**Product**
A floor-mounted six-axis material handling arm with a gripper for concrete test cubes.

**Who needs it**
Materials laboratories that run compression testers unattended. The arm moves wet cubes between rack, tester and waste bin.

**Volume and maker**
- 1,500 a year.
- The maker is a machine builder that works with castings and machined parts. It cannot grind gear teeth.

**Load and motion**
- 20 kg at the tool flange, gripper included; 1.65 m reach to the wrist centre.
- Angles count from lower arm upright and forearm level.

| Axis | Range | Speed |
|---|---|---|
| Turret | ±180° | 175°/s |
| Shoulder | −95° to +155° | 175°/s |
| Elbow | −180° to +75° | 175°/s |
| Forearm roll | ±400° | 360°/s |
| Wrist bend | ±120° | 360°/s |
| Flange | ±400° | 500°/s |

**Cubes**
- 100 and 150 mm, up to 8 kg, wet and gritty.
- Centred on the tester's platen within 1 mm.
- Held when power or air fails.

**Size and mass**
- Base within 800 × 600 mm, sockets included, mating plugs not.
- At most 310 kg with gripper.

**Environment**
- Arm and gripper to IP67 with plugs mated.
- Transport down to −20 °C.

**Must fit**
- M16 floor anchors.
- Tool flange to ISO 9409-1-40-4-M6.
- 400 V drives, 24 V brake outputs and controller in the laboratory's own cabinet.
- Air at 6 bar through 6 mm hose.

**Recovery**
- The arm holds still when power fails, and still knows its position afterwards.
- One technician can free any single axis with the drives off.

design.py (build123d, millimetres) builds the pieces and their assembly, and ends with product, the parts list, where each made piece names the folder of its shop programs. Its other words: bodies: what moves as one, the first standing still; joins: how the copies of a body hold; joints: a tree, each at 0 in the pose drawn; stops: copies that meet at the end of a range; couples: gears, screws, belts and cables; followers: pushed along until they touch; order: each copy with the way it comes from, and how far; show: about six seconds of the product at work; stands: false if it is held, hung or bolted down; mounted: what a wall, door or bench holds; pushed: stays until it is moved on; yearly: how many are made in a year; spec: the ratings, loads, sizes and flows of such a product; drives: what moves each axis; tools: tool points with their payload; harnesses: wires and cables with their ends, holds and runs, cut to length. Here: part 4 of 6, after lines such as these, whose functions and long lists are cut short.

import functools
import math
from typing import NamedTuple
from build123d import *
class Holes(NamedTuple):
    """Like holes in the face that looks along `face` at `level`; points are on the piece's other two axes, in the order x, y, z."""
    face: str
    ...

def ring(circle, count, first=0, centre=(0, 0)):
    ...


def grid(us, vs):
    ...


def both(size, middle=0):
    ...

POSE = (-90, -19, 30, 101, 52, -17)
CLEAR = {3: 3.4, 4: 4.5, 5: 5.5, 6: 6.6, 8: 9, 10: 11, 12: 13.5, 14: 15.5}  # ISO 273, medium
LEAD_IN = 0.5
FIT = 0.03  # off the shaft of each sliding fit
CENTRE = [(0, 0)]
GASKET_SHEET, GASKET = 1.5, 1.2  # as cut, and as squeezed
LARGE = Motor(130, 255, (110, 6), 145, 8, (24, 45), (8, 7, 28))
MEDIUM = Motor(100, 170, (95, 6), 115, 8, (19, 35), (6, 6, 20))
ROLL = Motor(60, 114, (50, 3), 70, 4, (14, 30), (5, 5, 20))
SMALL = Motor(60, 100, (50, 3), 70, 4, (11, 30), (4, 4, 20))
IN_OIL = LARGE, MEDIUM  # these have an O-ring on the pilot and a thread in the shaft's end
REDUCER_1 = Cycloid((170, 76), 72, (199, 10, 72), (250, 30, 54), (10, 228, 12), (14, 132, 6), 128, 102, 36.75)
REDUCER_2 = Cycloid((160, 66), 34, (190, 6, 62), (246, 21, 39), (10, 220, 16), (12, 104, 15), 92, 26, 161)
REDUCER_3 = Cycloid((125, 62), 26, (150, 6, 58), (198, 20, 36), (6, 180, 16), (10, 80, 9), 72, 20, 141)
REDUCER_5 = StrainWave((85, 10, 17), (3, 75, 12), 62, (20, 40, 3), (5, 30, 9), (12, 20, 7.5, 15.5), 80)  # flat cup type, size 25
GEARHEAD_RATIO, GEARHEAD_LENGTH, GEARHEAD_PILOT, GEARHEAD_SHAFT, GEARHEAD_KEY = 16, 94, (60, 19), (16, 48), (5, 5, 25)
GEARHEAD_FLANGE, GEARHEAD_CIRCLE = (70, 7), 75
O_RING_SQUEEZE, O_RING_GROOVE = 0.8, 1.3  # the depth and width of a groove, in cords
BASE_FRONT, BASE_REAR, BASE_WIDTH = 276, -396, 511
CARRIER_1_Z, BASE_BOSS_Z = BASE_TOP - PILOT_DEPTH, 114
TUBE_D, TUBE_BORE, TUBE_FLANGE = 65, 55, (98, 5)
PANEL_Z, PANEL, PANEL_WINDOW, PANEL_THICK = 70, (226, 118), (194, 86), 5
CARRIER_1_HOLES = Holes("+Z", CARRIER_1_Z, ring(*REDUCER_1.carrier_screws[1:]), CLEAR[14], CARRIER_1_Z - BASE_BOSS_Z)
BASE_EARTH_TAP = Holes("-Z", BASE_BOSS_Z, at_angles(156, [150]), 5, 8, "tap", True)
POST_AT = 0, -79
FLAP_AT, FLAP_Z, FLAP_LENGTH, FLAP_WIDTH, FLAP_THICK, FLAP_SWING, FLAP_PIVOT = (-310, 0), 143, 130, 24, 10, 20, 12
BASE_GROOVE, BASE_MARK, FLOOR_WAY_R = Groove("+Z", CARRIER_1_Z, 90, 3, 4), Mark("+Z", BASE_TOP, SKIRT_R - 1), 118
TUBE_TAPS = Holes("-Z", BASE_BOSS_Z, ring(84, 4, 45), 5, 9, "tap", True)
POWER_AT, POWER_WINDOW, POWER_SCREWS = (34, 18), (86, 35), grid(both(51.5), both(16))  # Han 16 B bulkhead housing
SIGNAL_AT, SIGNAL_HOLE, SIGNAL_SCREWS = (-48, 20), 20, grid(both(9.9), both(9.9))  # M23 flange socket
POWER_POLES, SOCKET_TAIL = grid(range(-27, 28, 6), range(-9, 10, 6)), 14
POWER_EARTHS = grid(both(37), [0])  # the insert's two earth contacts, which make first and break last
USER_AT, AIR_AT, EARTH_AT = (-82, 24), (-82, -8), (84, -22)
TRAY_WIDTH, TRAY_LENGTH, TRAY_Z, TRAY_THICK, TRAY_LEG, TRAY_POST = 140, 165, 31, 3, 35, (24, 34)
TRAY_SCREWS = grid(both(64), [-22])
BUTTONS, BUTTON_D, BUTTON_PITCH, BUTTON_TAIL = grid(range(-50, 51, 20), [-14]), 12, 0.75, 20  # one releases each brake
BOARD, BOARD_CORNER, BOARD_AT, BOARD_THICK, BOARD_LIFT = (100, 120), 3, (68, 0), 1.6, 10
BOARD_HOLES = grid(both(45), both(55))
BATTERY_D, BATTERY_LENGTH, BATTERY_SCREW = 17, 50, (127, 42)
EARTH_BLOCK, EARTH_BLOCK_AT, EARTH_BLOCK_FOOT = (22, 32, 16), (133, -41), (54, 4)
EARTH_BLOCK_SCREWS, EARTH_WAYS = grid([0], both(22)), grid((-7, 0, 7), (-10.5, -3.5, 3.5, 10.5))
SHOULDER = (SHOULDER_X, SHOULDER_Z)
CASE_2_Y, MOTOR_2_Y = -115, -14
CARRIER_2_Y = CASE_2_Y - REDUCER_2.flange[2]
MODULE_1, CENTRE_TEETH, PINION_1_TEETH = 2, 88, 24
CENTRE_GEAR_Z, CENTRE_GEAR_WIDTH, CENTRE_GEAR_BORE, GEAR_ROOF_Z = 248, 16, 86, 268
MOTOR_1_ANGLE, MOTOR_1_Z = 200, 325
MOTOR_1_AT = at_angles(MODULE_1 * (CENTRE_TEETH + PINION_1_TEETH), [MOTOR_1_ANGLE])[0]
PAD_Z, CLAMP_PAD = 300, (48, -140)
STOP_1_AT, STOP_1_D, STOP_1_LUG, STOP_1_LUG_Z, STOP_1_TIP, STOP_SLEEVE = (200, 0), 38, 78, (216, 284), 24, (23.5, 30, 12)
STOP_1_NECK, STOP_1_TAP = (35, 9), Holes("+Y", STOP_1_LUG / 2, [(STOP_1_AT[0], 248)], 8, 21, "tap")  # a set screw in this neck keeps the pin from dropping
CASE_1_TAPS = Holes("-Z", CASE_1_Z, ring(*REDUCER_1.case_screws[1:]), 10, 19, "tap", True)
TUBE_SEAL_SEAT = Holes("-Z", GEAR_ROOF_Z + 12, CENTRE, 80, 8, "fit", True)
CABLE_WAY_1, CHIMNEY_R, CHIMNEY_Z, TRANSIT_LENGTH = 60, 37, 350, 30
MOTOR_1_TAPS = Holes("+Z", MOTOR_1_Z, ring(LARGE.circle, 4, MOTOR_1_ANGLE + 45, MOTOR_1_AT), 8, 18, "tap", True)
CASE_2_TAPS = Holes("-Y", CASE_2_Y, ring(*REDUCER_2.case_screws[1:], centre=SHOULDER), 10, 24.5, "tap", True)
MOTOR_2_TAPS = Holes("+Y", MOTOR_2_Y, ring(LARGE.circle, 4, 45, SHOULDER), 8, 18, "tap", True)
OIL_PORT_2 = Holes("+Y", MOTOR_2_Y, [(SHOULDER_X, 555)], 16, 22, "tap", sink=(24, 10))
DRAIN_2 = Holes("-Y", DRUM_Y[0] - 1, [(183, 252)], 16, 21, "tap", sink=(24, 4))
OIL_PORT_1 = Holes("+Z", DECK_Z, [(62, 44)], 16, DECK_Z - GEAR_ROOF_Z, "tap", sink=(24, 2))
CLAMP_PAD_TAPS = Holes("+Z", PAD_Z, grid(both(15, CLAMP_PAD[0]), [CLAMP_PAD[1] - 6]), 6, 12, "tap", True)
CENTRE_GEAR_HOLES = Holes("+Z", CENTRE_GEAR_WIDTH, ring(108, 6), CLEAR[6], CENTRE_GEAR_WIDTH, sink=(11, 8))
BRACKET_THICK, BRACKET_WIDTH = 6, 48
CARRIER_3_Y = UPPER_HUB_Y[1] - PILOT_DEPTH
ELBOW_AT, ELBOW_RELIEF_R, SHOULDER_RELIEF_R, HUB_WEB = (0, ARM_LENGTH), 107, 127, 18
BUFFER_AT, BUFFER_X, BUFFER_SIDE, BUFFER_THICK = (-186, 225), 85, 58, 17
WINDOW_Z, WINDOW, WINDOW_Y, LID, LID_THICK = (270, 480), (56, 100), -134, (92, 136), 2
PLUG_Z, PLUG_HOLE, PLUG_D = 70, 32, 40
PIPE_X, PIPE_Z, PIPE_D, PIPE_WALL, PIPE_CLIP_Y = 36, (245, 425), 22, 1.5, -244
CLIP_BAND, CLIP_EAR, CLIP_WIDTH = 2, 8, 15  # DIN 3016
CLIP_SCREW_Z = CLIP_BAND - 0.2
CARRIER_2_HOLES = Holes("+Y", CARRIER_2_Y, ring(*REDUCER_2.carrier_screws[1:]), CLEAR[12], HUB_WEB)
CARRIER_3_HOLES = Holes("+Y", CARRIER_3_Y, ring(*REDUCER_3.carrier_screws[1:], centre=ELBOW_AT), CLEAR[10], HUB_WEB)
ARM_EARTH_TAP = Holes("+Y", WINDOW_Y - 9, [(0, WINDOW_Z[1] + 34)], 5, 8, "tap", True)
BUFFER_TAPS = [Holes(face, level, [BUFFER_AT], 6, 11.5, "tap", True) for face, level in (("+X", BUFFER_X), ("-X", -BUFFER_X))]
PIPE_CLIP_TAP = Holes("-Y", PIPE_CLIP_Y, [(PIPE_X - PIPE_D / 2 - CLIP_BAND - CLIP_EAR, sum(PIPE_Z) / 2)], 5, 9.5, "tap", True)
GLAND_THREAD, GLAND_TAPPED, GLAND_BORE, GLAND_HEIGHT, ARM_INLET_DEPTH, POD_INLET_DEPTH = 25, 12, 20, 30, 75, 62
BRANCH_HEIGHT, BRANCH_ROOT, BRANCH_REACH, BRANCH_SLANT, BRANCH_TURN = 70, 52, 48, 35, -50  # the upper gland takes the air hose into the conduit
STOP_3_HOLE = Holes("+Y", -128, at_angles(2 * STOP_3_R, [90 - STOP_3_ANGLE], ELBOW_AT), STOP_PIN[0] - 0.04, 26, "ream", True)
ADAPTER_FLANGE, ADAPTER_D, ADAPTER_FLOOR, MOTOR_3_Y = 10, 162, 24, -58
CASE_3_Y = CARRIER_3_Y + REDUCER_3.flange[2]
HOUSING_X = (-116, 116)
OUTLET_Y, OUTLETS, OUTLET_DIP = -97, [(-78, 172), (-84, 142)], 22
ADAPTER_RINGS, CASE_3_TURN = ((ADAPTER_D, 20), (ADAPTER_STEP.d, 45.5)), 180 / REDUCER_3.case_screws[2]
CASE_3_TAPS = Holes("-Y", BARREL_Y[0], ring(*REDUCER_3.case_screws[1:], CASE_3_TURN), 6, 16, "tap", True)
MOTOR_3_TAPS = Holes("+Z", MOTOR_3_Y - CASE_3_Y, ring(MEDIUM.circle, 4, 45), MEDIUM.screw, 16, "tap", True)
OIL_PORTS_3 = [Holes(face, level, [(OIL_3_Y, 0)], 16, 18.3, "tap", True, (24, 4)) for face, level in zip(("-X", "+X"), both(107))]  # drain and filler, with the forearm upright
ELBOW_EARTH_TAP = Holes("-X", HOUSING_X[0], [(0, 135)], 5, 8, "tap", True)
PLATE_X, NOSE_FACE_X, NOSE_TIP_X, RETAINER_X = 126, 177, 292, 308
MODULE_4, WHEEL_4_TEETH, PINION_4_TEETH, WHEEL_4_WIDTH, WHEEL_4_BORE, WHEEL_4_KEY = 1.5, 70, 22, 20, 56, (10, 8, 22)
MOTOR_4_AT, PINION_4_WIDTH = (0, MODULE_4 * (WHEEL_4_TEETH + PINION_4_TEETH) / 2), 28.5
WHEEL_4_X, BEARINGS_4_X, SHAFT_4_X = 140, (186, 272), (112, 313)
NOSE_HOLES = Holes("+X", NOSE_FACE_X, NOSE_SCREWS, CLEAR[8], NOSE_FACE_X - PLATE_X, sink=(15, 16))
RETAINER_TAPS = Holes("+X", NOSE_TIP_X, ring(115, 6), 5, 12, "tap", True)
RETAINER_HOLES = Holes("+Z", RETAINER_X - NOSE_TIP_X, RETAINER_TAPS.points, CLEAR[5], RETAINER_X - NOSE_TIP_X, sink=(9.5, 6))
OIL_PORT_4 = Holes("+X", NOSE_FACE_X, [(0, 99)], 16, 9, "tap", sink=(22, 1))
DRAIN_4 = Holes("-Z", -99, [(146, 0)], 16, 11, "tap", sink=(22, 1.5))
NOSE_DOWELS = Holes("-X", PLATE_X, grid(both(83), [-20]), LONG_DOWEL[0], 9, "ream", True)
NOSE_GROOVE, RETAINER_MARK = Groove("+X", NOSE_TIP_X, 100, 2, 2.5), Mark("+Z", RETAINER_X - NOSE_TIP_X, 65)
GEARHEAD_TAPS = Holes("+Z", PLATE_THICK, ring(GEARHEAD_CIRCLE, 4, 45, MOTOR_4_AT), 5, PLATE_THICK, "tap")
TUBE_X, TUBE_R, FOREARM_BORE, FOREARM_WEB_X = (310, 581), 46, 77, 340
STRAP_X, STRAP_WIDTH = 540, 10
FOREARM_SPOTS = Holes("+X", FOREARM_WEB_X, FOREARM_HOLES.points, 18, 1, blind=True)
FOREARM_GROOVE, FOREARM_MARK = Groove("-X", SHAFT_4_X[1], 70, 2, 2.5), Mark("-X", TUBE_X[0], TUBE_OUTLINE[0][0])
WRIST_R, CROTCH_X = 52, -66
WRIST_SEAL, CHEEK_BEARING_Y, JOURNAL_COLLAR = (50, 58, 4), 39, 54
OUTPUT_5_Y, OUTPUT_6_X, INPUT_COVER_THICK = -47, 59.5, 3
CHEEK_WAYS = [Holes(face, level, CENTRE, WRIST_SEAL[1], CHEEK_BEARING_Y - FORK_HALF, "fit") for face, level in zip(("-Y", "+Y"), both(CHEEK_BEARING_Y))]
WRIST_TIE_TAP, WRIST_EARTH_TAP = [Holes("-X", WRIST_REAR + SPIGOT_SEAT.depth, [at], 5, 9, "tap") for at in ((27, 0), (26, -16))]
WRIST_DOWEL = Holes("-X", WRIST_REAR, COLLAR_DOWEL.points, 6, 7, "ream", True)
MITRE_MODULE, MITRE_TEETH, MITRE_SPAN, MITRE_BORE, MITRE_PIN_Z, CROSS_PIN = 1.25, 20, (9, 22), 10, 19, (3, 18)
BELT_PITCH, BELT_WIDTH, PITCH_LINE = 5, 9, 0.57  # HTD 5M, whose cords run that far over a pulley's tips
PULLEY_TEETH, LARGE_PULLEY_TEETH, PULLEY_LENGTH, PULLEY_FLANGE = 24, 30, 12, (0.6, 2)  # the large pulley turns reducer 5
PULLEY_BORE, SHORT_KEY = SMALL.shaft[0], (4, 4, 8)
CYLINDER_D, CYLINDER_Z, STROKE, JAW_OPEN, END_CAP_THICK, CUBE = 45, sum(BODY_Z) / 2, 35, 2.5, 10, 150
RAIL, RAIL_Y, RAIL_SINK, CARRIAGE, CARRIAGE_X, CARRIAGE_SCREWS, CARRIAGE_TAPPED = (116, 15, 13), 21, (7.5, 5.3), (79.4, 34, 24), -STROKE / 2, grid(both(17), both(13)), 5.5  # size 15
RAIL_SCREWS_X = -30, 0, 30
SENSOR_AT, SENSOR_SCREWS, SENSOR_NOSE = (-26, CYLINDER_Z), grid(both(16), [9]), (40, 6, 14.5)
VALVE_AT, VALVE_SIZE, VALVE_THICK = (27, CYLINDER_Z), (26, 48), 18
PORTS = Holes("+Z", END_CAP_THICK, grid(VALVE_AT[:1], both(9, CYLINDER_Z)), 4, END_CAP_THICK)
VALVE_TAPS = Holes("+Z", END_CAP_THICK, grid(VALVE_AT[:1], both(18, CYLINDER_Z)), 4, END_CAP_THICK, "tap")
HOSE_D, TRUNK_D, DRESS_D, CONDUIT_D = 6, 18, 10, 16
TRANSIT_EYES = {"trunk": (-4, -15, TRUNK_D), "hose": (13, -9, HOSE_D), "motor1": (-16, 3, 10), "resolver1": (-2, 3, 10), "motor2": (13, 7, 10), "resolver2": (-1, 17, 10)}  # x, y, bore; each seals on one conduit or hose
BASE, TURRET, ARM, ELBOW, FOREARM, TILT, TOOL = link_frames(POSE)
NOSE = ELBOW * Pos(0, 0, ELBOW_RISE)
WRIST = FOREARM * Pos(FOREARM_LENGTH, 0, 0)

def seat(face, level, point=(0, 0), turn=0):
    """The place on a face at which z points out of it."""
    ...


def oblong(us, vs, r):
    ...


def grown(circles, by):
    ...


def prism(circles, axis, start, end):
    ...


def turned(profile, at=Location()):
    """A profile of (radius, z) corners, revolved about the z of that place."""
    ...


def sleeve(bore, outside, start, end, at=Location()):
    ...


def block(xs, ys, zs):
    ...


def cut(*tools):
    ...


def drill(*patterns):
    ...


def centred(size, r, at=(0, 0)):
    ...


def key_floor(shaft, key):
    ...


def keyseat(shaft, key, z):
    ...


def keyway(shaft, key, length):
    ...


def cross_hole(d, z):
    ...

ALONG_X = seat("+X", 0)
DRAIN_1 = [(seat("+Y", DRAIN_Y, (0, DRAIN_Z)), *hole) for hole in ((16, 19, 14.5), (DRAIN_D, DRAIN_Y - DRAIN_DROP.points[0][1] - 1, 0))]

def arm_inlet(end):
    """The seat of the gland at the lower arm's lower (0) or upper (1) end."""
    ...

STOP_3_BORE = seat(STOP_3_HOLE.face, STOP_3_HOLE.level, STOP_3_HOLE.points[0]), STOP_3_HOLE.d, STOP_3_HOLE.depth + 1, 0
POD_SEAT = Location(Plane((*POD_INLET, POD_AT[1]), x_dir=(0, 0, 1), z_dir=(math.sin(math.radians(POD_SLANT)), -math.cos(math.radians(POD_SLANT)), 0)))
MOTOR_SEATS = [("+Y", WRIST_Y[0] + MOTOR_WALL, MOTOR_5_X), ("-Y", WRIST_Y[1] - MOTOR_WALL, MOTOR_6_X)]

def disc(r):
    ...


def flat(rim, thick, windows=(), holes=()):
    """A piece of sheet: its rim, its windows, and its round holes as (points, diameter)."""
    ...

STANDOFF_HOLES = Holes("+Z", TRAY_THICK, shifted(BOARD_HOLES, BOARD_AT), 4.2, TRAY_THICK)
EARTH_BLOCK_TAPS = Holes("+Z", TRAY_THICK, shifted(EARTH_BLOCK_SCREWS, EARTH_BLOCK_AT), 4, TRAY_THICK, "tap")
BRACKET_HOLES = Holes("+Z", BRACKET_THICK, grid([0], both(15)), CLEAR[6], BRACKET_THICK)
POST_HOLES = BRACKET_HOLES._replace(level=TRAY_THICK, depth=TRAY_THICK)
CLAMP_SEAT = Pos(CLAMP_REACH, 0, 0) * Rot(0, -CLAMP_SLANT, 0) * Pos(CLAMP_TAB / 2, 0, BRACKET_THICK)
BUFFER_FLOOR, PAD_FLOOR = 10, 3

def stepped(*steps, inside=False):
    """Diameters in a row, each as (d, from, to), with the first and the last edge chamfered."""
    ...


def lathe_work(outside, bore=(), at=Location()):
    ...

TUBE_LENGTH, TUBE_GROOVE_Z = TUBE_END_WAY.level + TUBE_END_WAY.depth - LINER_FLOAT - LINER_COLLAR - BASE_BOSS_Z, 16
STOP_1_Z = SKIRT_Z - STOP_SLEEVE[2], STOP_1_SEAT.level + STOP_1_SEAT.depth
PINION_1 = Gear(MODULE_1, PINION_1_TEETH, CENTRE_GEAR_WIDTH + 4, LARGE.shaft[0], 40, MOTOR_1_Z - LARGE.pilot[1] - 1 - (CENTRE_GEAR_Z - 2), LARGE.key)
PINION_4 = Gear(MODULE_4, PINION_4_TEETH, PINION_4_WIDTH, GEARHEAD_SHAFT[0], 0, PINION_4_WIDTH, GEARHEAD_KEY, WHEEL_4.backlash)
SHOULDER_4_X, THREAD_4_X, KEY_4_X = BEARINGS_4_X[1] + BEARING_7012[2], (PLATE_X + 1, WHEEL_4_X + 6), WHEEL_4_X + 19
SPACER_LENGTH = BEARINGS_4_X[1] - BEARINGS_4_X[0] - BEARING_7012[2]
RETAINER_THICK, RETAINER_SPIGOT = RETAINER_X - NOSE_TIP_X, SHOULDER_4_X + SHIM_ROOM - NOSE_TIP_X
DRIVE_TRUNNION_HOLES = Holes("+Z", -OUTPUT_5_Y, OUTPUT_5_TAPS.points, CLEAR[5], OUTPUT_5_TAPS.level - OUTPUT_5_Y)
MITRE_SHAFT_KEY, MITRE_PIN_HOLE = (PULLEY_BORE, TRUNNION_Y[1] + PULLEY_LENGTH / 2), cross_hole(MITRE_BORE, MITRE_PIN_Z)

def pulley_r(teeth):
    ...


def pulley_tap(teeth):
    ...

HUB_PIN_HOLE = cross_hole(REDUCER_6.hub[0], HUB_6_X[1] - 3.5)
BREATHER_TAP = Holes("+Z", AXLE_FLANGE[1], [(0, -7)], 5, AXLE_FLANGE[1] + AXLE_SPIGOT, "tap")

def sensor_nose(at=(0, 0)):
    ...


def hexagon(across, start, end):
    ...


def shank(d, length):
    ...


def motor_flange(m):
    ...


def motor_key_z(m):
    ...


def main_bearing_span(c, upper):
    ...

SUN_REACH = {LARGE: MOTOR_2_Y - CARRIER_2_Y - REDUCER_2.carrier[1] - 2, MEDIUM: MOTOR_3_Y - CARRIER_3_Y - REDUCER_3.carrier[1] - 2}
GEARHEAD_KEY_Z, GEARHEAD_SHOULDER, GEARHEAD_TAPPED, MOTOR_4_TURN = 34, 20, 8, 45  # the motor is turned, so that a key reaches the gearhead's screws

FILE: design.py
def make_gearhead_case():
    (side, thick), back = GEARHEAD_FLANGE, -GEARHEAD_LENGTH
    with BuildPart() as case:
        add([lathe_work(stepped((64, back + GEARHEAD_TAPPED - 1, 0), (GEARHEAD_PILOT[0] - FIT, 0, GEARHEAD_PILOT[1]))), prism(centred((side, side), 6), "Z", -thick, 0),
             prism(centred((ROLL.side, ROLL.side), 11), "Z", back, back + GEARHEAD_TAPPED).moved(Rot(0, 0, MOTOR_4_TURN))])
        cut(sleeve(0, ROLL.pilot[0], back, -14), sleeve(0, 35.06, -20, GEARHEAD_SHOULDER))
        add(sleeve(26.06, ROLL.pilot[0] + 2, back + 24, back + 34))
        drill(Holes("-Z", back, ring(ROLL.circle, 4), ROLL.screw, GEARHEAD_TAPPED), Holes("+Z", 0, ring(GEARHEAD_CIRCLE, 4, 45), 5.8, thick))
    return case.part


def make_gearhead_output():
    d, length = GEARHEAD_SHAFT
    with BuildPart() as output:
        add(lathe_work(stepped((48, -54, -14.2), (35, -14.2, GEARHEAD_SHOULDER), (d, GEARHEAD_SHOULDER, length))))
        cut(keyseat(d, GEARHEAD_KEY, GEARHEAD_KEY_Z), sleeve(0, 5, length - 14, length), sleeve(0, 12.2, -54, -34))
    return output.part


def make_gearhead_input():
    d, length = ROLL.shaft
    with BuildPart() as sun:
        add(lathe_work(stepped((30, 5, 23.9), (26, 23.9, 34.1), (30, 34.1, 37), (12, 37, 58))))
        cut(sleeve(0, d, 0, length + 0.5), keyway(d, ROLL.key, length - 2))
    return sun.part


def make_wave_case(w):
    """The circular spline, without its teeth"""
    (d, start, end), (screw, circle, count) = w.spline, w.spline_screws
    with BuildPart() as case:
        add(lathe_work(stepped((d - FIT, start, end)), [(w.cup / 2 + 0.53, z) for z in (start, end)]))
        drill(Holes("+Z", end, ring(circle, count, 180 / count), CLEAR[screw], end - start))
    return case.part


def make_wave_output(w):
    """The flexspline, round and without its teeth"""
    (_, start, end), (bore, boss, thick), (screw, circle, count) = w.spline, w.boss, w.boss_screws
    with BuildPart() as output:
        add([sleeve(bore, boss, 0, thick), sleeve(boss - 1, w.cup, 1, 1.6), sleeve(w.cup - 1.2, w.cup, 1, end - 0.5), sleeve(w.cup - 1.2, w.cup + 1, start, end - 0.5)])
        drill(Holes("+Z", thick, ring(circle, count), CLEAR[screw], thick))
    return output.part


def make_wave_generator(w):
    (_, start, end), (bore, hub, back, front) = w.spline, w.hub
    with BuildPart() as generator:
        add([sleeve(bore, hub, back, front - 1), sleeve(bore, bore + 3.5, back, front), sleeve(bore, 34, start + 0.3, front - 1), sleeve(32, w.cup - 1.26, start + 0.3, end - 0.5)])
        if w is REDUCER_5:
            cut(keyway(bore, SHORT_KEY, front))
        else:
            drill(cross_hole(hub, OUTPUT_6_X - HUB_PIN_HOLE.points[0][1]))
    return generator.part


def make_mitre_gear():
    m, r, (toe, back) = MITRE_MODULE, MITRE_MODULE * MITRE_TEETH / 2, MITRE_SPAN
    flank = [(-1.4, 0.9), (-0.6, 0.87), (0, 0.73), (0.5, 0.54), (1, 0.28)]  # height over the pitch cone and half thickness, in modules
    heel = [Vector(r + h * m / math.sqrt(2), side * t * m, r - h * m / math.sqrt(2)) for side, points in ((-1, flank), (1, flank[::-1])) for h, t in points]
    root, short = (r - 1.25 * m / math.sqrt(2), r + 1.25 * m / math.sqrt(2)), 0.7
    tooth = Solid.make_loft([Wire.make_polygon(heel), Wire.make_polygon([p * short for p in heel])], ruled=True)
    with BuildPart() as mitre:
        add(turned([(5, toe), (root[0] * toe / root[1], toe), (root[0] * 1.02, root[1] * 1.02), (9.5, root[1] + 2.5), (9.5, back), (5, back)], Rot(0, 0, 9)))
        with PolarLocations(0, MITRE_TEETH):
            add(tooth)
        drill(cross_hole(20, MITRE_PIN_Z))
    return mitre.part


def make_belt(span, driven_teeth):
    """Its back alone, without the teeth"""
    band = [(0, 0, pulley_r(PULLEY_TEETH)), (span, 0, pulley_r(driven_teeth))]
    return flat(grown(band, 1.7), BELT_WIDTH, [band])


def make_gland():
    with BuildPart() as gland:
        add([turned([(0, -9), (GLAND_THREAD / 2, -9), (GLAND_THREAD / 2, 8), (16, 8), (16, GLAND_HEIGHT, 6), (0, GLAND_HEIGHT)]), hexagon(30, 0, 5), hexagon(33, 9, 20)])
        cut(turned([(0, -9), (11, -9), (10.5, 16), (GLAND_BORE / 2, 19), (GLAND_BORE / 2, GLAND_HEIGHT), (0, GLAND_HEIGHT)]))
    return gland.part


BRANCH_MOUTH = Pos(0, 0, BRANCH_ROOT) * Rot(0, 0, BRANCH_TURN) * Rot(0, 180 - BRANCH_SLANT, 0) * Pos(0, 0, BRANCH_REACH)


def make_branch_gland():
    """Its swivel, seals and cap nuts as one"""
    top, r = BRANCH_HEIGHT, HOSE_D / 2
    with BuildPart() as gland:
        add([turned([(0, -9), (GLAND_THREAD / 2, -9), (GLAND_THREAD / 2, 8), (14, 8), (14, top - 22), (16, top - 22), (16, top, 6), (0, top)]), hexagon(30, 0, 5), hexagon(33, top - 21, top - 10)])
        add([turned([(0, -BRANCH_REACH), (6.5, -BRANCH_REACH), (6.5, 0, 2.5), (0, 0)], BRANCH_MOUTH), hexagon(15, -11, -4).moved(BRANCH_MOUTH)])
        cut(turned([(0, -9), (11, -9), (11, top - 14), (GLAND_BORE / 2, top - 11), (GLAND_BORE / 2, top), (0, top)]))
        cut(turned([(0, -BRANCH_REACH), (r + 1.5, -BRANCH_REACH), (r + 1.5, -12), (r, -10), (r, 0), (0, 0)], BRANCH_MOUTH))
    return gland.part


def make_cable_transit():
    """Its rubber halves, pressure plates and screws as one"""
    return flat(disc(CABLE_WAY_1 / 2 + 0.04), TRANSIT_LENGTH, holes=[([(x, y)], d) for x, y, d in TRANSIT_EYES.values()])


def make_oil_plug():
    with BuildPart() as plug:
        add(turned([*shank(16, 12), (10.5, 0), (10.5, 3), (0, 3)]))
        cut(hexagon(8, -3, 3))
    return plug.part


def make_blanking_plug():
    r = PLUG_HOLE / 2
    with BuildPart() as plug:
        add(turned([(0, 0), (r - 3, 0), (r - 3, -6), (r - 0.5, -6), (r + 0.6, -3), (r, -3), (r, 0), (PLUG_D / 2, 0), (PLUG_D / 2, 2.5, 2), (0, 2.5)]))
    return plug.part


def clip_eye(d):
    return d / 2 + CLIP_BAND + CLIP_EAR, 0, d / 2 + CLIP_BAND


def make_p_clip(d, screw=5):
    eye = seat("+Y", 0, clip_eye(d)[::2])
    with BuildPart() as clip:
        add([sleeve(d, d + 2 * CLIP_BAND - 0.02, *both(CLIP_WIDTH / 2), eye), block((-6, clip_eye(d)[0]), both(CLIP_WIDTH / 2), (0, CLIP_SCREW_Z))])
        cut(sleeve(0, CLEAR[screw], 0, 2))
    return clip.part


CLAMP_EYES, CLAMP_HEIGHT = ((0, 14.5, 13), (0, -14.5, 13)), 29  # DIN 3015-3 group 2, with its cover plate


def make_twin_clamp():
    with BuildPart() as clamp:
        add(prism(oblong(both(26.5), (0, CLAMP_HEIGHT), 5), "X", -15, 15))
        cut(sleeve(0, CLEAR[6], 0, CLAMP_HEIGHT), *[sleeve(0, d, -16, 16, seat("+X", 0, eye[1:])) for eye, d in zip(CLAMP_EYES, (HOSE_D, TRUNK_D))])
    return clamp.part


STRAP_EYE = WRIST_R + CONDUIT_D / 2


def make_strap():
    with BuildPart() as strap:
        add(prism([(0, 0, TUBE_R + 2), (STRAP_EYE, 0, CONDUIT_D / 2 + 2)], "Z", *both(STRAP_WIDTH / 2)))
        cut(sleeve(0, 2 * TUBE_R, -10, 10), sleeve(0, CONDUIT_D, -10, 10, Pos(STRAP_EYE, 0)))
    return strap.part


FITTING_HEIGHT = 24


def make_pipe_fitting():
    with BuildPart() as fitting:
        add(turned([(PIPE_D / 2, -14), (12.8, -14), (12.8, 8, 3), (7, 14), (7, FITTING_HEIGHT), (HOSE_D / 2, FITTING_HEIGHT), (HOSE_D / 2, 0), (PIPE_D / 2, 0)]))
    return fitting.part


def make_power_socket():
    with BuildPart() as socket:
        add([prism(centred((114, 43), 4), "Z", 0, 4), prism(centred((93, 43), 5), "Z", 0, 28), prism(centred((84, 34), 2), "Z", -SOCKET_TAIL, 0)])
        cut(prism(centred((85, 35), 2), "Z", 16, 28))
        add([block(both(1, u), both(5, v), (16, 24)) for u, v in POWER_EARTHS])
        drill(Holes("+Z", 16, POWER_POLES, 3, 8), Holes("+Z", 4, POWER_SCREWS, CLEAR[4], 4))
    return socket.part


def make_earth_block():
    (width, length, height), (span, foot) = EARTH_BLOCK, EARTH_BLOCK_FOOT
    with BuildPart() as terminals:
        add([prism(centred((width, length), 1), "Z", 0, height), prism(centred((12, span), 3), "Z", 0, foot)])
        drill(Holes("+Z", height, EARTH_WAYS, 3.5, 10), Holes("+Z", foot, EARTH_BLOCK_SCREWS, CLEAR[4], foot))
    return terminals.part


def make_signal_socket():
    with BuildPart() as socket:
        add([prism(centred((26, 26), 3), "Z", 0, 2), lathe_work(stepped((SIGNAL_HOLE - 0.2, -SOCKET_TAIL, 1), (22, 1, 20)))])
        cut(sleeve(0, 18, 8, 20))
        drill(Holes("+Z", 2, SIGNAL_SCREWS, CLEAR[3], 2))
    return socket.part


def make_bulkhead(bore):
    with BuildPart() as bulkhead:
        add([lathe_work(stepped((16, -SOCKET_TAIL, 0), (13, 0, 16))), hexagon(19, 0, 4)])
        cut(sleeve(0, bore, 4, 16), sleeve(0, 4, -SOCKET_TAIL, 4))
    return bulkhead.part


def make_push_button():
    with BuildPart() as button:
        add(lathe_work(stepped((9, -BUTTON_TAIL, -SOCKET_TAIL), (BUTTON_D, -SOCKET_TAIL, 0), (14, 0, 2))))
        cut(sleeve(9, 9.6, 1, 2))
    return button.part


OUTLET_MOUTH, OUTLET_TAIL = (22, 0, 12), (0, 0, -20)


def make_angled_outlet():
    with BuildPart() as outlet:
        add([turned([(0, OUTLET_TAIL[2]), (6, OUTLET_TAIL[2]), (6, -10), (8, -10), (8, 21, 4), (0, 21)]), hexagon(19, 0, 4), sleeve(0, 13, 0, OUTLET_MOUTH[0], seat("+X", 0, OUTLET_MOUTH[1:]))])
        cut(sleeve(0, 4, OUTLET_TAIL[2], 14.5), sleeve(0, 3.8, 0, 30, seat("+X", 0, OUTLET_MOUTH[1:])))
    return outlet.part


def make_rail():
    length, width, height = RAIL
    with BuildPart() as rail:
        add(block(both(length / 2), both(width / 2), (0, height)))
        cut(*[block(both(length), (side * (width / 2 - 2), side * width), (5, 9.5)) for side in (-1, 1)])
        drill(Holes("+Z", height, grid(RAIL_SCREWS_X, [0]), CLEAR[4], height, sink=RAIL_SINK))
    return rail.part


def make_carriage():
    length, width, height = CARRIAGE
    with BuildPart() as carriage:
        add([block(both(length / 2 - 8.2), both(width / 2), (3, height)), block(both(length / 2), both(width / 2 - 0.5), (3, height - 0.5))])
        cut(block(both(length), both(RAIL[1] / 2 + FIT), (0, RAIL[2] + FIT)))
        add([block(both(length / 2), (side * (RAIL[1] / 2 - 1.9), side * 10), (5 + FIT, 9.5 - FIT)) for side in (-1, 1)])
        drill(Holes("+Z", height, CARRIAGE_SCREWS, 4, CARRIAGE_TAPPED))
    return carriage.part


SENSOR_SIZE = 46, 26, 6
VALVE_PORTS = [(VALVE_AT[0] + VALVE_SIZE[0] / 2, z, VALVE_THICK / 2) for z in both(-7, CYLINDER_Z)]


def make_valve():
    with BuildPart() as valve:
        add(prism(centred(VALVE_SIZE, 3, VALVE_AT), "Z", 0, VALVE_THICK))
        drill(Holes("+Z", VALVE_THICK, VALVE_TAPS.points, CLEAR[4], VALVE_THICK, sink=(8, 5)), Holes("-Z", 0, PORTS.points, 4, 6))
    return valve.part


def make_sensor():
    with BuildPart() as sensor:
        add([prism(centred(SENSOR_SIZE, 2), "Z", 0, SENSOR_SIZE[2]), prism(grown(sensor_nose(), -0.2), "Z", 0.2 - SENSOR_NOSE[2], 0)])
        drill(Holes("+Z", SENSOR_SIZE[2], SENSOR_SCREWS, CLEAR[3], SENSOR_SIZE[2], sink=(6, 3)))
    return sensor.part


def make_breather():
    with BuildPart() as breather:
        add([turned([*shank(BREATHER_TAP.d, 4), (3.5, 0), (3.5, 9, 1.5), (0, 9)]), hexagon(8, 0, 3.5)])
        cut(sleeve(0, 2.5, -4, 7))
    return breather.part


# ---- Where each copy goes, in the order of assembly
# Screws go in with a sealing thread locker. Both faces of the motor plate, and all others that hold oil in or water out without an O-ring or a gasket,
# get flange sealant. Neither these nor the oil are drawn

PLACES, BODIES, JOINS, ORDER, BENCHES = {}, {"base": []}, [], [], []
UP, DOWN = (0, 0, 1), (0, 0, -1)
FLIP = Rot(180, 0, 0)


def point(frame, *at):
    return [round(v, 4) for v in (frame * Pos(*at)).position]


def heading(frame, *along):
    return [round(v, 6) for v in ((frame * Pos(*along)).position - frame.position).normalized()]


def new(piece, body, place):
    PLACES.setdefault(piece, []).append(place)
    BODIES.setdefault(body, []).append(f"{piece}-{len(PLACES[piece])}")
    return BODIES[body][-1]


def step(copies, frame=None, comes=UP, travel=60, **how):
    (BENCHES[-1]["steps"] if BENCHES else ORDER).append({"put": copies, **({"from": heading(frame, *comes), "travel": travel} if frame else {}), **how})


def put(piece, body, place, comes=UP, travel=60, **joined):
    """One copy, which comes from that side of its own frame; joined names the kind of join and the copy that it is joined to."""
    copy = new(piece, body, place)
    step([copy], place if comes else None, comes, travel)
    JOINS.extend([copy, other, kind] for kind, other in joined.items())
    return copy


def bench(name):
    BENCHES.append({"group": name, "steps": []})


def mount(frame, comes, travel):
    group = BENCHES.pop()
    (BENCHES[-1]["steps"] if BENCHES else ORDER).append(group)
    step(["@" + group["group"]], frame, comes, travel)


def screws(piece, body, frame, h, lift=0, travel=0):
    """A screw in each of these holes, its head that far over their face."""
    places = [frame * seat(h.face, h.level, p) * Pos(0, 0, lift) for p in h.points]
    step([new(piece, body, place) for place in places], places[0], UP, travel or int(piece.rpartition("x")[2]) + 4)


def screws_at(piece, body, frame, points, level):
    screws(piece, body, frame, Holes("+Z", level, points, 0, 0))


def o_ring(piece, body, place):
    step([new(piece, body, place)], in_place="opened")


def face_ring(piece, body, frame, g):
    put(piece, body, frame * seat(g.face, g.level) * Pos(0, 0, (0.5 - O_RING_SQUEEZE) * g.cord), UP, 10)


def dowels(body, frame, h, into, piece="Dowel"):
    for p in h.points:
        put(piece, body, frame * seat(h.face, h.level, p) * Pos(0, 0, -h.depth), UP, 20, press=into)  # pins are m6 in H7, and are drawn at their nominal size


def bearing(name, place, comes, inner, outer, travel=40):
    """inner and outer: each ring's body, and the copy that it is pressed to, if it is not only clamped."""
    rings = [new(f"{name} {ring_name}", body, place) for ring_name, (body, _) in (("inner", inner), ("outer", outer))]
    JOINS.extend([ring_copy, mate, "press"] for ring_copy, (_, mate) in zip(rings, (inner, outer)) if mate)  # k5 on the shaft and H7 in the bore, drawn at nominal size
    step(rings, place, comes, travel)


MOTOR_NAMES = {LARGE: "Large motor", MEDIUM: "Elbow motor", ROLL: "Roll motor", SMALL: "Small motor"}


def motor(m, axis, body, place):
    name, rotor = MOTOR_NAMES[m], f"rotor {axis}"
    step([*(new(f"{name} {part}", body, place) for part in ("case", "stator", "brake", "resolver")), new(f"{name} rotor", rotor, place)])
    if m in IN_OIL:
        o_ring(f"{name} O-ring", body, place * Pos(0, 0, 2.5))
    put(f"{name} key", rotor, place * Pos(key_floor(m.shaft[0], m.key), 0, motor_key_z(m)), (1, 0, 0), 15)


def cycloid(c, axis, place, case_body, carrier_body, more=()):
    name, middle = f"Reducer {axis}", sum(c.flange[1:]) / 2
    bench(name.lower())
    step([new(f"{name} case", case_body, place), new(f"{name} carrier", carrier_body, place),
          *[new(f"{name} bearing", case_body, place * Pos(0, 0, main_bearing_span(c, k)[0])) for k in (0, 1)],
          *[new(f"{name} disc", carrier_body, place * Pos(0, 0, z)) for z in (c.flange[1] + 0.1, middle + 0.7)],
          *[new(f"{name} crank", carrier_body, place * Pos(*p)) for p in ring(c.cranks, 3, 30)], *more])
    o_ring(f"{name} O-ring", case_body, place * Pos(0, 0, c.flange[2] + 5))


def short_key(body, place, shaft, z):
    put("Short key", body, place * Pos(key_floor(shaft, SHORT_KEY), 0, z), (1, 0, 0), 10)


def cross_pin(body, place, h, shaft):
    put("Cross pin", body, place * seat("+X", -CROSS_PIN[1] / 2, h.points[0]), UP, 25, press=shaft)


def pulley(body, place, comes, teeth=PULLEY_TEETH):
    put("Pulley" if teeth == PULLEY_TEETH else "Large pulley", body, place, comes, 25)
    screws("Set screw M4x10", body, place, pulley_tap(teeth), PULLEY_BORE / 2 + 10 - pulley_r(teeth), round(pulley_tap(teeth).depth))


def mitre(body, place, shaft):
    put("Mitre gear", body, place, DOWN, 25)
    cross_pin(body, place, MITRE_PIN_HOLE, shaft)


def close(name, c, body, place, gasket=True):
    if gasket:
        put(f"{name} gasket", body, place, UP, 40)
    place = place * Pos(0, 0, GASKET * gasket)
    put(f"{name} cover", body, place, UP, 70)
    screws_at(f"Screw M{c.thread}x12", body, place, c.screws, c.wall)


# Axis 1
REDUCER_1_AT, MOTOR_1 = TURRET * Pos(0, 0, CARRIER_1_Z), TURRET * seat("-Z", MOTOR_1_Z, MOTOR_1_AT, 90 - MOTOR_1_ANGLE)
CENTRE_GEAR_AT = TURRET * Pos(0, 0, CENTRE_GEAR_Z) * Rot(0, 0, MOTOR_1_ANGLE + 180 / CENTRE_TEETH)
PINION_1_END = LARGE.pilot[1] + 1 + PINION_1.length
put("Base", "base", BASE, None)
face_ring("Base O-ring", "base", BASE, BASE_GROOVE)
FLAP = BASE * Pos(*FLAP_AT, FLAP_Z)
put("Stop flap", "flap", FLAP * Pos(0, 0, 0.1), UP, 20)
put("Flap pivot", "base", FLAP, UP, 40)
put("Oil plug M16x12", "base", BASE * DRAIN_1[0][0], UP, 16)
bench("turret")
put("Turret", "turret", TURRET, None)
put("Tube seal", "turret", TURRET * Pos(0, 0, TUBE_SEAL_SEAT.level), DOWN, 150, press="Turret-1")
cycloid(REDUCER_1, 1, BASE * Pos(0, 0, CARRIER_1_Z), "turret", "base")
bench("input 1")
put("Reducer 1 input", "centre gear", CENTRE_GEAR_AT * Pos(0, 0, CARRIER_1_Z - CENTRE_GEAR_Z), None)
bearing("Bearing 6816", REDUCER_1_AT * Pos(0, 0, REDUCER_1.carrier[1] - 10), DOWN, ("centre gear", "Reducer 1 input-1"), ("base", "Reducer 1 carrier-1"))
put("Centre gear", "centre gear", CENTRE_GEAR_AT)
screws("Screw M6x16", "centre gear", CENTRE_GEAR_AT, CENTRE_GEAR_HOLES, -CENTRE_GEAR_HOLES.sink[1])
bearing("Bearing 6816", TURRET * Pos(0, 0, GEAR_ROOF_Z), UP, ("centre gear", "Reducer 1 input-1"), ("turret", "Turret-1"))
mount(REDUCER_1_AT, UP, 60)
mount(TURRET, DOWN, 150)
screws("Screw M10x40", "turret", TURRET, CASE_1_TAPS, REDUCER_1.flange[2] - REDUCER_1.flange[1])
STOP_1 = TURRET * Pos(*STOP_1_AT)
bench("turret stop")
put("Turret stop", "turret", STOP_1, None)
put("Stop sleeve", "turret", STOP_1 * Pos(0, 0, STOP_1_Z[0]), DOWN, 20, press="Turret stop-1")
mount(STOP_1, DOWN, 60)
screws("Set screw M8x16", "turret", TURRET, STOP_1_TAP, STOP_1_NECK[0] / 2 + 16 - STOP_1_TAP.level)
mount(BASE, UP, 60)
screws("Screw M14x55", "base", BASE, CARRIER_1_HOLES._replace(face="-Z", level=BASE_BOSS_Z))
bench("cable tube")
put("Cable tube", "base", BASE * Pos(0, 0, BASE_BOSS_Z), None)
o_ring("Tube O-ring", "base", BASE * Pos(0, 0, BASE_BOSS_Z + TUBE_GROOVE_Z))
put("Tube liner", "base", BASE * Pos(0, 0, BASE_BOSS_Z), UP, 200, press="Cable tube-1")
mount(BASE, DOWN, 300)
screws("Screw M5x12", "base", BASE, TUBE_TAPS, TUBE_FLANGE[1])
TIE_POST = BASE * seat("-Z", BASE_BOSS_Z, POST_AT, -90)
put("Tie post", "base", TIE_POST, UP, 130)
screws("Screw M6x16", "base", TIE_POST, POST_HOLES)
bench("motor 1")
motor(LARGE, 1, "turret", MOTOR_1)
put("Turret pinion", "rotor 1", MOTOR_1 * Pos(0, 0, PINION_1_END) * FLIP, DOWN)
put("Large end washer", "rotor 1", MOTOR_1 * Pos(0, 0, PINION_1_END))
screws_at("Screw M6x50", "rotor 1", MOTOR_1, CENTRE, PINION_1_END + 3)
mount(MOTOR_1, DOWN, 300)
screws("Screw M8x30", "turret", TURRET, MOTOR_1_TAPS, motor_flange(LARGE))
screws("Oil plug M16x12", "turret", TURRET, OIL_PORT_1, -OIL_PORT_1.sink[1])
CLAMP_BRACKET = TURRET * seat("+Z", PAD_Z, (CLAMP_PAD[0], CLAMP_PAD_TAPS.points[0][1]), -90)
put("Clamp bracket", "turret", CLAMP_BRACKET, UP, 20)
DECK_CLIPS = [(name, d, CLAMP_BRACKET * seat("+Z", BRACKET_THICK, at, -90)) for name, d, at in zip(("Trunk", "Hose"), (TRUNK_D, HOSE_D), BRACKET_HOLES.points)]
for clip_name, _, clip_at in DECK_CLIPS:
    put(f"{clip_name} clip", "turret", clip_at, UP, 20)
screws("Screw M6x16", "turret", CLAMP_BRACKET, BRACKET_HOLES, CLIP_SCREW_Z)
put("Twin clamp", "turret", CLAMP_BRACKET * CLAMP_SEAT, UP, 20)
screws_at("Screw M6x35", "turret", CLAMP_BRACKET * CLAMP_SEAT, CENTRE, CLAMP_HEIGHT)

# Axis 2 and the lower arm
MOTOR_2 = TURRET * seat("-Y", MOTOR_2_Y, SHOULDER, 90)
cycloid(REDUCER_2, 2, ARM * seat("+Y", CARRIER_2_Y), "turret", "lower arm")
PLACES["Reducer 2 case"] = [TURRET * seat("+Y", CARRIER_2_Y, SHOULDER)]
mount(TURRET, (0, -1, 0), 120)
screws("Painted screw M10x40", "turret", TURRET, CASE_2_TAPS, REDUCER_2.flange[2] - REDUCER_2.flange[1])
put("Lower arm", "lower arm", ARM, (0, -1, 0))
screws("Screw M12x35", "lower arm", ARM, CARRIER_2_HOLES._replace(face="-Y"), HUB_WEB)
bench("motor 2")
motor(LARGE, 2, "turret", MOTOR_2)
put("Reducer 2 input", "rotor 2", MOTOR_2)
screws_at("Screw M6x40", "rotor 2", MOTOR_2, CENTRE, SUN_REACH[LARGE])
mount(MOTOR_2, DOWN, 120)
screws("Screw M8x30", "turret", TURRET, MOTOR_2_TAPS, motor_flange(LARGE))
for oil_port in (OIL_PORT_2, DRAIN_2):
    screws("Oil plug M16x12", "turret", TURRET, oil_port, -oil_port.sink[1])
for buffer_tap in BUFFER_TAPS:
    for buffer_part in ("Buffer", "Buffer sleeve"):
        put(buffer_part, "lower arm", ARM * seat(buffer_tap.face, buffer_tap.level, BUFFER_AT))
    screws("Button screw M6x20", "lower arm", ARM, buffer_tap, BUFFER_FLOOR)
STOP_3 = ARM * STOP_3_BORE[0]
put("Stop pin", "lower arm", STOP_3 * Pos(0, 0, -STOP_3_HOLE.depth), UP, 30, press="Lower arm-1")

put("Damper", "lower arm", STOP_3, UP, 30, press="Stop pin-1")

# Axis 3
REDUCER_3_AT, ADAPTER_AT, MOTOR_3 = ELBOW * seat("+Y", CARRIER_3_Y), ELBOW * seat("+Y", CASE_3_Y), ELBOW * seat("-Y", MOTOR_3_Y, turn=90)
bench("elbow")
put("Elbow housing", "elbow", ELBOW, None)
bench("drive 3")
put("Reducer adapter", "elbow", ADAPTER_AT, None)
cycloid(REDUCER_3, 3, ARM * seat("+Y", CARRIER_3_Y, ELBOW_AT), "elbow", "lower arm")
PLACES["Reducer 3 case"] = [REDUCER_3_AT * Rot(0, 0, CASE_3_TURN)]
mount(ADAPTER_AT, DOWN, 60)
bench("motor 3")
motor(MEDIUM, 3, "elbow", MOTOR_3)
put("Reducer 3 input", "rotor 3", MOTOR_3)
screws_at("Screw M6x25", "rotor 3", MOTOR_3, CENTRE, SUN_REACH[MEDIUM])
mount(MOTOR_3, DOWN, 80)
screws("Screw M8x25", "elbow", ADAPTER_AT, MOTOR_3_TAPS, motor_flange(MEDIUM))
for ring_piece, (_, ring_z) in zip(("Adapter O-ring", "Step O-ring"), ADAPTER_RINGS):
    o_ring(ring_piece, "elbow", ADAPTER_AT * Pos(0, 0, ring_z))
mount(ADAPTER_AT, DOWN, 260)
screws("Painted screw M6x40", "elbow", ELBOW, CASE_3_TAPS, ADAPTER_FLANGE + REDUCER_3.flange[2] - REDUCER_3.flange[1])
for oil_port in OIL_PORTS_3:
    screws("Oil plug M16x12", "elbow", ELBOW, oil_port, -oil_port.sink[1])
mount(ARM, (0, 1, 0), 80)
screws("Screw M10x35", "lower arm", ARM, CARRIER_3_HOLES._replace(face="-Y"), HUB_WEB)

# Axis 4
AXIS_4, SHAFT_4, MOTOR_PLATE = NOSE * ALONG_X, FOREARM * ALONG_X, NOSE * seat("+X", HOUSING_X[1])
GEARHEAD = NOSE * seat("+X", HOUSING_X[1], MOTOR_4_AT, 90)
MOTOR_4 = GEARHEAD * Pos(0, 0, -GEARHEAD_LENGTH) * Rot(0, 0, MOTOR_4_TURN)
PINION_4_SHAFT = GEARHEAD * Rot(0, 0, 180 / PINION_4_TEETH - (POSE[3] - 90) * WHEEL_4_TEETH / PINION_4_TEETH)
PINION_4_END = GEARHEAD_SHOULDER + PINION_4.length
bench("nose")
put("Nose", "elbow", NOSE, None)
dowels("elbow", NOSE, NOSE_DOWELS, "Nose-1", "Long dowel")
face_ring("Nose O-ring", "elbow", NOSE, NOSE_GROOVE)
bench("roll shaft")
put("Roll shaft", "forearm", SHAFT_4, None)
put("Shaft liner", "forearm", SHAFT_4, UP, 220, press="Roll shaft-1")
bearing("Bearing 7012", AXIS_4 * Pos(0, 0, BEARINGS_4_X[1]), DOWN, ("forearm", "Roll shaft-1"), ("elbow", None), 190)
for spacer_name, spacer_body in (("Inner spacer", "forearm"), ("Bearing spacer", "elbow")):
    put(spacer_name, spacer_body, AXIS_4 * Pos(0, 0, BEARINGS_4_X[1] - SPACER_LENGTH), DOWN, 170)
bearing("Bearing 7012", AXIS_4 * Pos(0, 0, BEARINGS_4_X[0]), DOWN, ("forearm", None), ("elbow", None), 100)
mount(SHAFT_4, UP, 200)
put("Nose shim", "elbow", AXIS_4 * Pos(0, 0, SHOULDER_4_X))
put("Seal retainer", "elbow", AXIS_4 * Pos(0, 0, NOSE_TIP_X))
screws("Screw M5x20", "elbow", NOSE, RETAINER_TAPS, RETAINER_THICK - RETAINER_HOLES.sink[1])
put("Front seal", "elbow", AXIS_4 * Pos(0, 0, RETAINER_X - 10), press="Seal retainer-1")
step([new("Wheel key", "forearm", SHAFT_4 * Pos(key_floor(WHEEL_4_BORE, WHEEL_4_KEY), 0, KEY_4_X))],
     path=[[8 * v for v in heading(SHAFT_4, 1, 0, 0)], [70 * v for v in heading(SHAFT_4, *DOWN)]])
put("Roll wheel", "forearm", SHAFT_4 * Pos(0, 0, WHEEL_4_X), DOWN, 90)
put("Locknut", "forearm", SHAFT_4 * Pos(0, 0, WHEEL_4_X - 11), DOWN)
bench("drive 4")
put("Motor plate", "elbow", MOTOR_PLATE, None)
put("Tail seal", "elbow", AXIS_4 * Pos(0, 0, PLATE_X) * FLIP, DOWN, press="Motor plate-1")
bench("gearhead")
step([new("Gearhead case", "elbow", GEARHEAD), new("Gearhead output", "pinion 4", PINION_4_SHAFT), new("Gearhead input", "rotor 4", MOTOR_4)])
mount(GEARHEAD, DOWN, 60)
screws("Screw M5x16", "elbow", MOTOR_PLATE, GEARHEAD_TAPS._replace(face="-Z", level=0), GEARHEAD_FLANGE[1], 120)
bench("motor 4")
motor(ROLL, 4, "elbow", MOTOR_4)
mount(MOTOR_4, DOWN, 40)
screws_at("Screw M4x12", "elbow", MOTOR_4 * FLIP, ring(ROLL.circle, 4, 45), motor_flange(ROLL))
put("Gearhead key", "pinion 4", PINION_4_SHAFT * Pos(key_floor(GEARHEAD_SHAFT[0], GEARHEAD_KEY), 0, GEARHEAD_KEY_Z), (1, 0, 0), 8)
put("Roll pinion", "pinion 4", PINION_4_SHAFT * Pos(0, 0, PINION_4_END) * FLIP, DOWN)
put("Small end washer", "pinion 4", PINION_4_SHAFT * Pos(0, 0, PINION_4_END))
screws_at("Screw M5x16", "pinion 4", PINION_4_SHAFT, CENTRE, PINION_4_END + 2)
mount(AXIS_4, DOWN, 70)
mount(AXIS_4, UP, 180)
screws("Screw M8x60", "elbow", NOSE, NOSE_HOLES, -NOSE_HOLES.sink[1])
for oil_port in (OIL_PORT_4, DRAIN_4):
    screws("Oil plug M16x12", "elbow", NOSE, oil_port, -oil_port.sink[1])
bench("forearm")
put("Forearm", "forearm", FOREARM, None)
face_ring("Forearm O-ring", "forearm", FOREARM, FOREARM_GROOVE)
mount(FOREARM, (1, 0, 0), 60)
screws("Screw M8x40", "forearm", FOREARM, FOREARM_SPOTS, -FOREARM_SPOTS.depth)

# The connector plate with the measuring board
PANEL_AT = BASE * seat("-X", BASE_REAR - GASKET, (0, PANEL_Z), 180)
PANEL_FACE, TRAY = PANEL_AT * Pos(0, 0, PANEL_THICK), BASE * Pos(BASE_REAR - GASKET, 0, TRAY_Z)
BOARD_PLACE, BATTERY_CLIP = TRAY * Pos(*BOARD_AT, BOARD_LIFT), TRAY * Pos(*BATTERY_SCREW, TRAY_THICK)
BATTERY = BATTERY_CLIP * seat("-Y", BATTERY_LENGTH / 2, clip_eye(BATTERY_D)[::2])
EARTH_BLOCK_PLACE, EARTH_WASHER, EARTH_NUT = TRAY * Pos(*EARTH_BLOCK_AT, TRAY_THICK), (6.4, 12, 1.6), (6, 10, 5.2)
screws("Earth screw M5x6", "base", BASE, BASE_EARTH_TAP)
screws("Earth screw M5x6", "lower arm", ARM, ARM_EARTH_TAP)
put("Panel gasket", "base", PANEL_AT * Pos(0, 0, -GASKET))
bench("connector plate")
put("Board tray", "base", TRAY, None)
for standoff_at in STANDOFF_HOLES.points:
    put("Standoff", "base", TRAY * Pos(*standoff_at), DOWN, 15, press="Board tray-1")
put("Measuring board", "base", BOARD_PLACE)
screws_at("Screw M3x8", "base", BOARD_PLACE, BOARD_HOLES, BOARD_THICK)
put("Battery clip", "base", BATTERY_CLIP)
put("Battery", "base", BATTERY, DOWN, clamp="Battery clip-1")
screws_at("Button screw M5x12", "base", BATTERY_CLIP * FLIP, CENTRE, TRAY_THICK)
put("Stop nut", "base", BATTERY_CLIP * Pos(0, 0, CLIP_SCREW_Z), UP, 30)
put("Earth block", "base", EARTH_BLOCK_PLACE)
screws("Screw M4x8", "base", TRAY, EARTH_BLOCK_TAPS, EARTH_BLOCK_FOOT[1])
put("Connector plate", "base", PANEL_AT)
screws_at("Button screw M5x16", "base", PANEL_FACE, TRAY_SCREWS, 0)
for nut_at in TRAY_SCREWS:
    put("Stop nut", "base", PANEL_AT * Pos(*nut_at, -TRAY_THICK) * FLIP, UP, 9)
for socket_name, socket_at, screw_name, pattern, lift in (("Power socket", POWER_AT, "Screw M4x8", POWER_SCREWS, 4), ("Signal socket", SIGNAL_AT, "Screw M3x6", SIGNAL_SCREWS, 2)):
    put(socket_name, "base", PANEL_FACE * Pos(*socket_at))
    screws_at(screw_name, "base", PANEL_FACE * Pos(*socket_at), pattern, lift)
for socket_name, socket_at in (("User socket", USER_AT), ("Air inlet", AIR_AT)):
    put(socket_name, "base", PANEL_FACE * Pos(*socket_at))
    put("Bulkhead nut", "base", PANEL_AT * Pos(*socket_at) * FLIP, UP, 15)
for button_at in BUTTONS:
    put("Release button", "base", PANEL_FACE * Pos(*button_at), UP, 30)
    put("Button nut", "base", PANEL_AT * Pos(*button_at, -TRAY_THICK) * FLIP, UP, 14)
screws_at("Earth screw M6x20", "base", PANEL_AT * Pos(*EARTH_AT) * FLIP, CENTRE, 0)  # outside, it is the stud for the cell's bonding strap
put("Earth washer", "base", PANEL_FACE * Pos(*EARTH_AT), UP, 20)
put("Earth nut", "base", PANEL_FACE * Pos(*EARTH_AT, EARTH_WASHER[2]), UP, 20)
mount(PANEL_AT, UP, 200)  # it stays drawn out until the harness is plugged and tied to it
screws("Earth screw M5x6", "elbow", ELBOW, ELBOW_EARTH_TAP)

# Glands, the air pipe and the tool outlets; the harness follows them
GLANDS = [ARM * arm_inlet(0), ARM * arm_inlet(1), ELBOW * POD_SEAT]
PIPE_CLIP = ARM * seat("-Y", PIPE_CLIP_Y, PIPE_CLIP_TAP.points[0])
PIPE = ARM * Pos(PIPE_X, PIPE_CLIP_Y - clip_eye(PIPE_D)[2], PIPE_Z[0])
PIPE_ENDS = [PIPE * FLIP, PIPE * Pos(0, 0, PIPE_Z[1] - PIPE_Z[0])]
OUTLET_PLACES = [ELBOW * seat("-Y", OUTLET_Y, p, -OUTLET_DIP) for p in OUTLETS]
TRANSIT = TURRET * Pos(0, 0, CHIMNEY_Z - TRANSIT_LENGTH)
put("Cable transit", "turret", TRANSIT, UP, 35, press="Turret-1")  # its halves close round the finished harness, and its screws swell it into the bore
for gland_name, gland_body, gland_at in zip(("Gland", "Branch gland", "Gland"), ("lower arm", "lower arm", "elbow"), GLANDS):
    put(gland_name, gland_body, gland_at, UP, 20)
bench("air pipe")
put("Air pipe", "lower arm", PIPE, None)
put("Pipe clip", "lower arm", PIPE_CLIP, (0, 1, 0), 110, clamp="Air pipe-1")
for pipe_end in PIPE_ENDS:
    put("Pipe fitting", "lower arm", pipe_end, UP, 20, crimp="Air pipe-1")
mount(PIPE_CLIP, UP, 60)
screws_at("Button screw M5x10", "lower arm", PIPE_CLIP, CENTRE, CLIP_SCREW_Z)
for outlet_name, outlet_at in zip(("Tool socket", "Air outlet"), OUTLET_PLACES):
    put(outlet_name, "elbow", outlet_at, UP, 30)

# The wrist
AXIS_5, DRIVE_SIDE, AXIS_6, REDUCER_6_AT = TILT * seat("+Y", 0), TILT * seat("-Y", 0), TILT * ALONG_X, TILT * seat("-X", OUTPUT_6_X)
MOTOR_5, MOTOR_6 = [WRIST * seat("-Y" if face == "+Y" else "+Y", level, (x, 0)) for face, level, x in MOTOR_SEATS]
REDUCER_5_AT, MITRE_SHAFT_AT = WRIST * seat("-Y", OUTPUT_5_Y), AXIS_5 * Rot(0, 0, 180 / MITRE_TEETH)
BELT_Z, WRIST_TIE_AT = SMALL.shaft[1] - PULLEY_FLANGE[1] - 0.25 - BELT_WIDTH, WRIST * seat("-X", WRIST_TIE_TAP.level, WRIST_TIE_TAP.points[0], 180)
bench("wrist")
put("Wrist housing", "forearm", WRIST, None)
dowels("forearm", WRIST, WRIST_DOWEL, "Wrist housing-1")
put("Wrist tie", "forearm", WRIST_TIE_AT)
screws_at("Button screw M5x8", "forearm", WRIST_TIE_AT, CENTRE, LID_THICK)
screws("Earth screw M5x6", "forearm", WRIST, WRIST_EARTH_TAP)
for cheek_way in CHEEK_WAYS:
    put("Wrist seal", "forearm", WRIST * seat(cheek_way.face, cheek_way.level) * Pos(0, 0, -LEAD_IN) * FLIP, DOWN, 40, press="Wrist housing-1")
put("Tilt housing", "tilt", TILT, (1, 0, 0), 130)
bench("drive trunnion")
put("Drive trunnion", "tilt", DRIVE_SIDE, None)
bearing("Bearing 6810", DRIVE_SIDE * Pos(0, 0, CHEEK_BEARING_Y), DOWN, ("tilt", "Drive trunnion-1"), ("forearm", "Wrist housing-1"))
mount(DRIVE_SIDE, UP, 50)
put("Reducer 5 flexspline", "tilt", DRIVE_SIDE * Pos(0, 0, -OUTPUT_5_Y))
screws("Screw M5x30", "tilt", DRIVE_SIDE, DRIVE_TRUNNION_HOLES, REDUCER_5.boss[2])
put("Reducer 5 case", "forearm", REDUCER_5_AT)
bench("input 5")
put("Input shaft", "wave 5", REDUCER_5_AT, None)
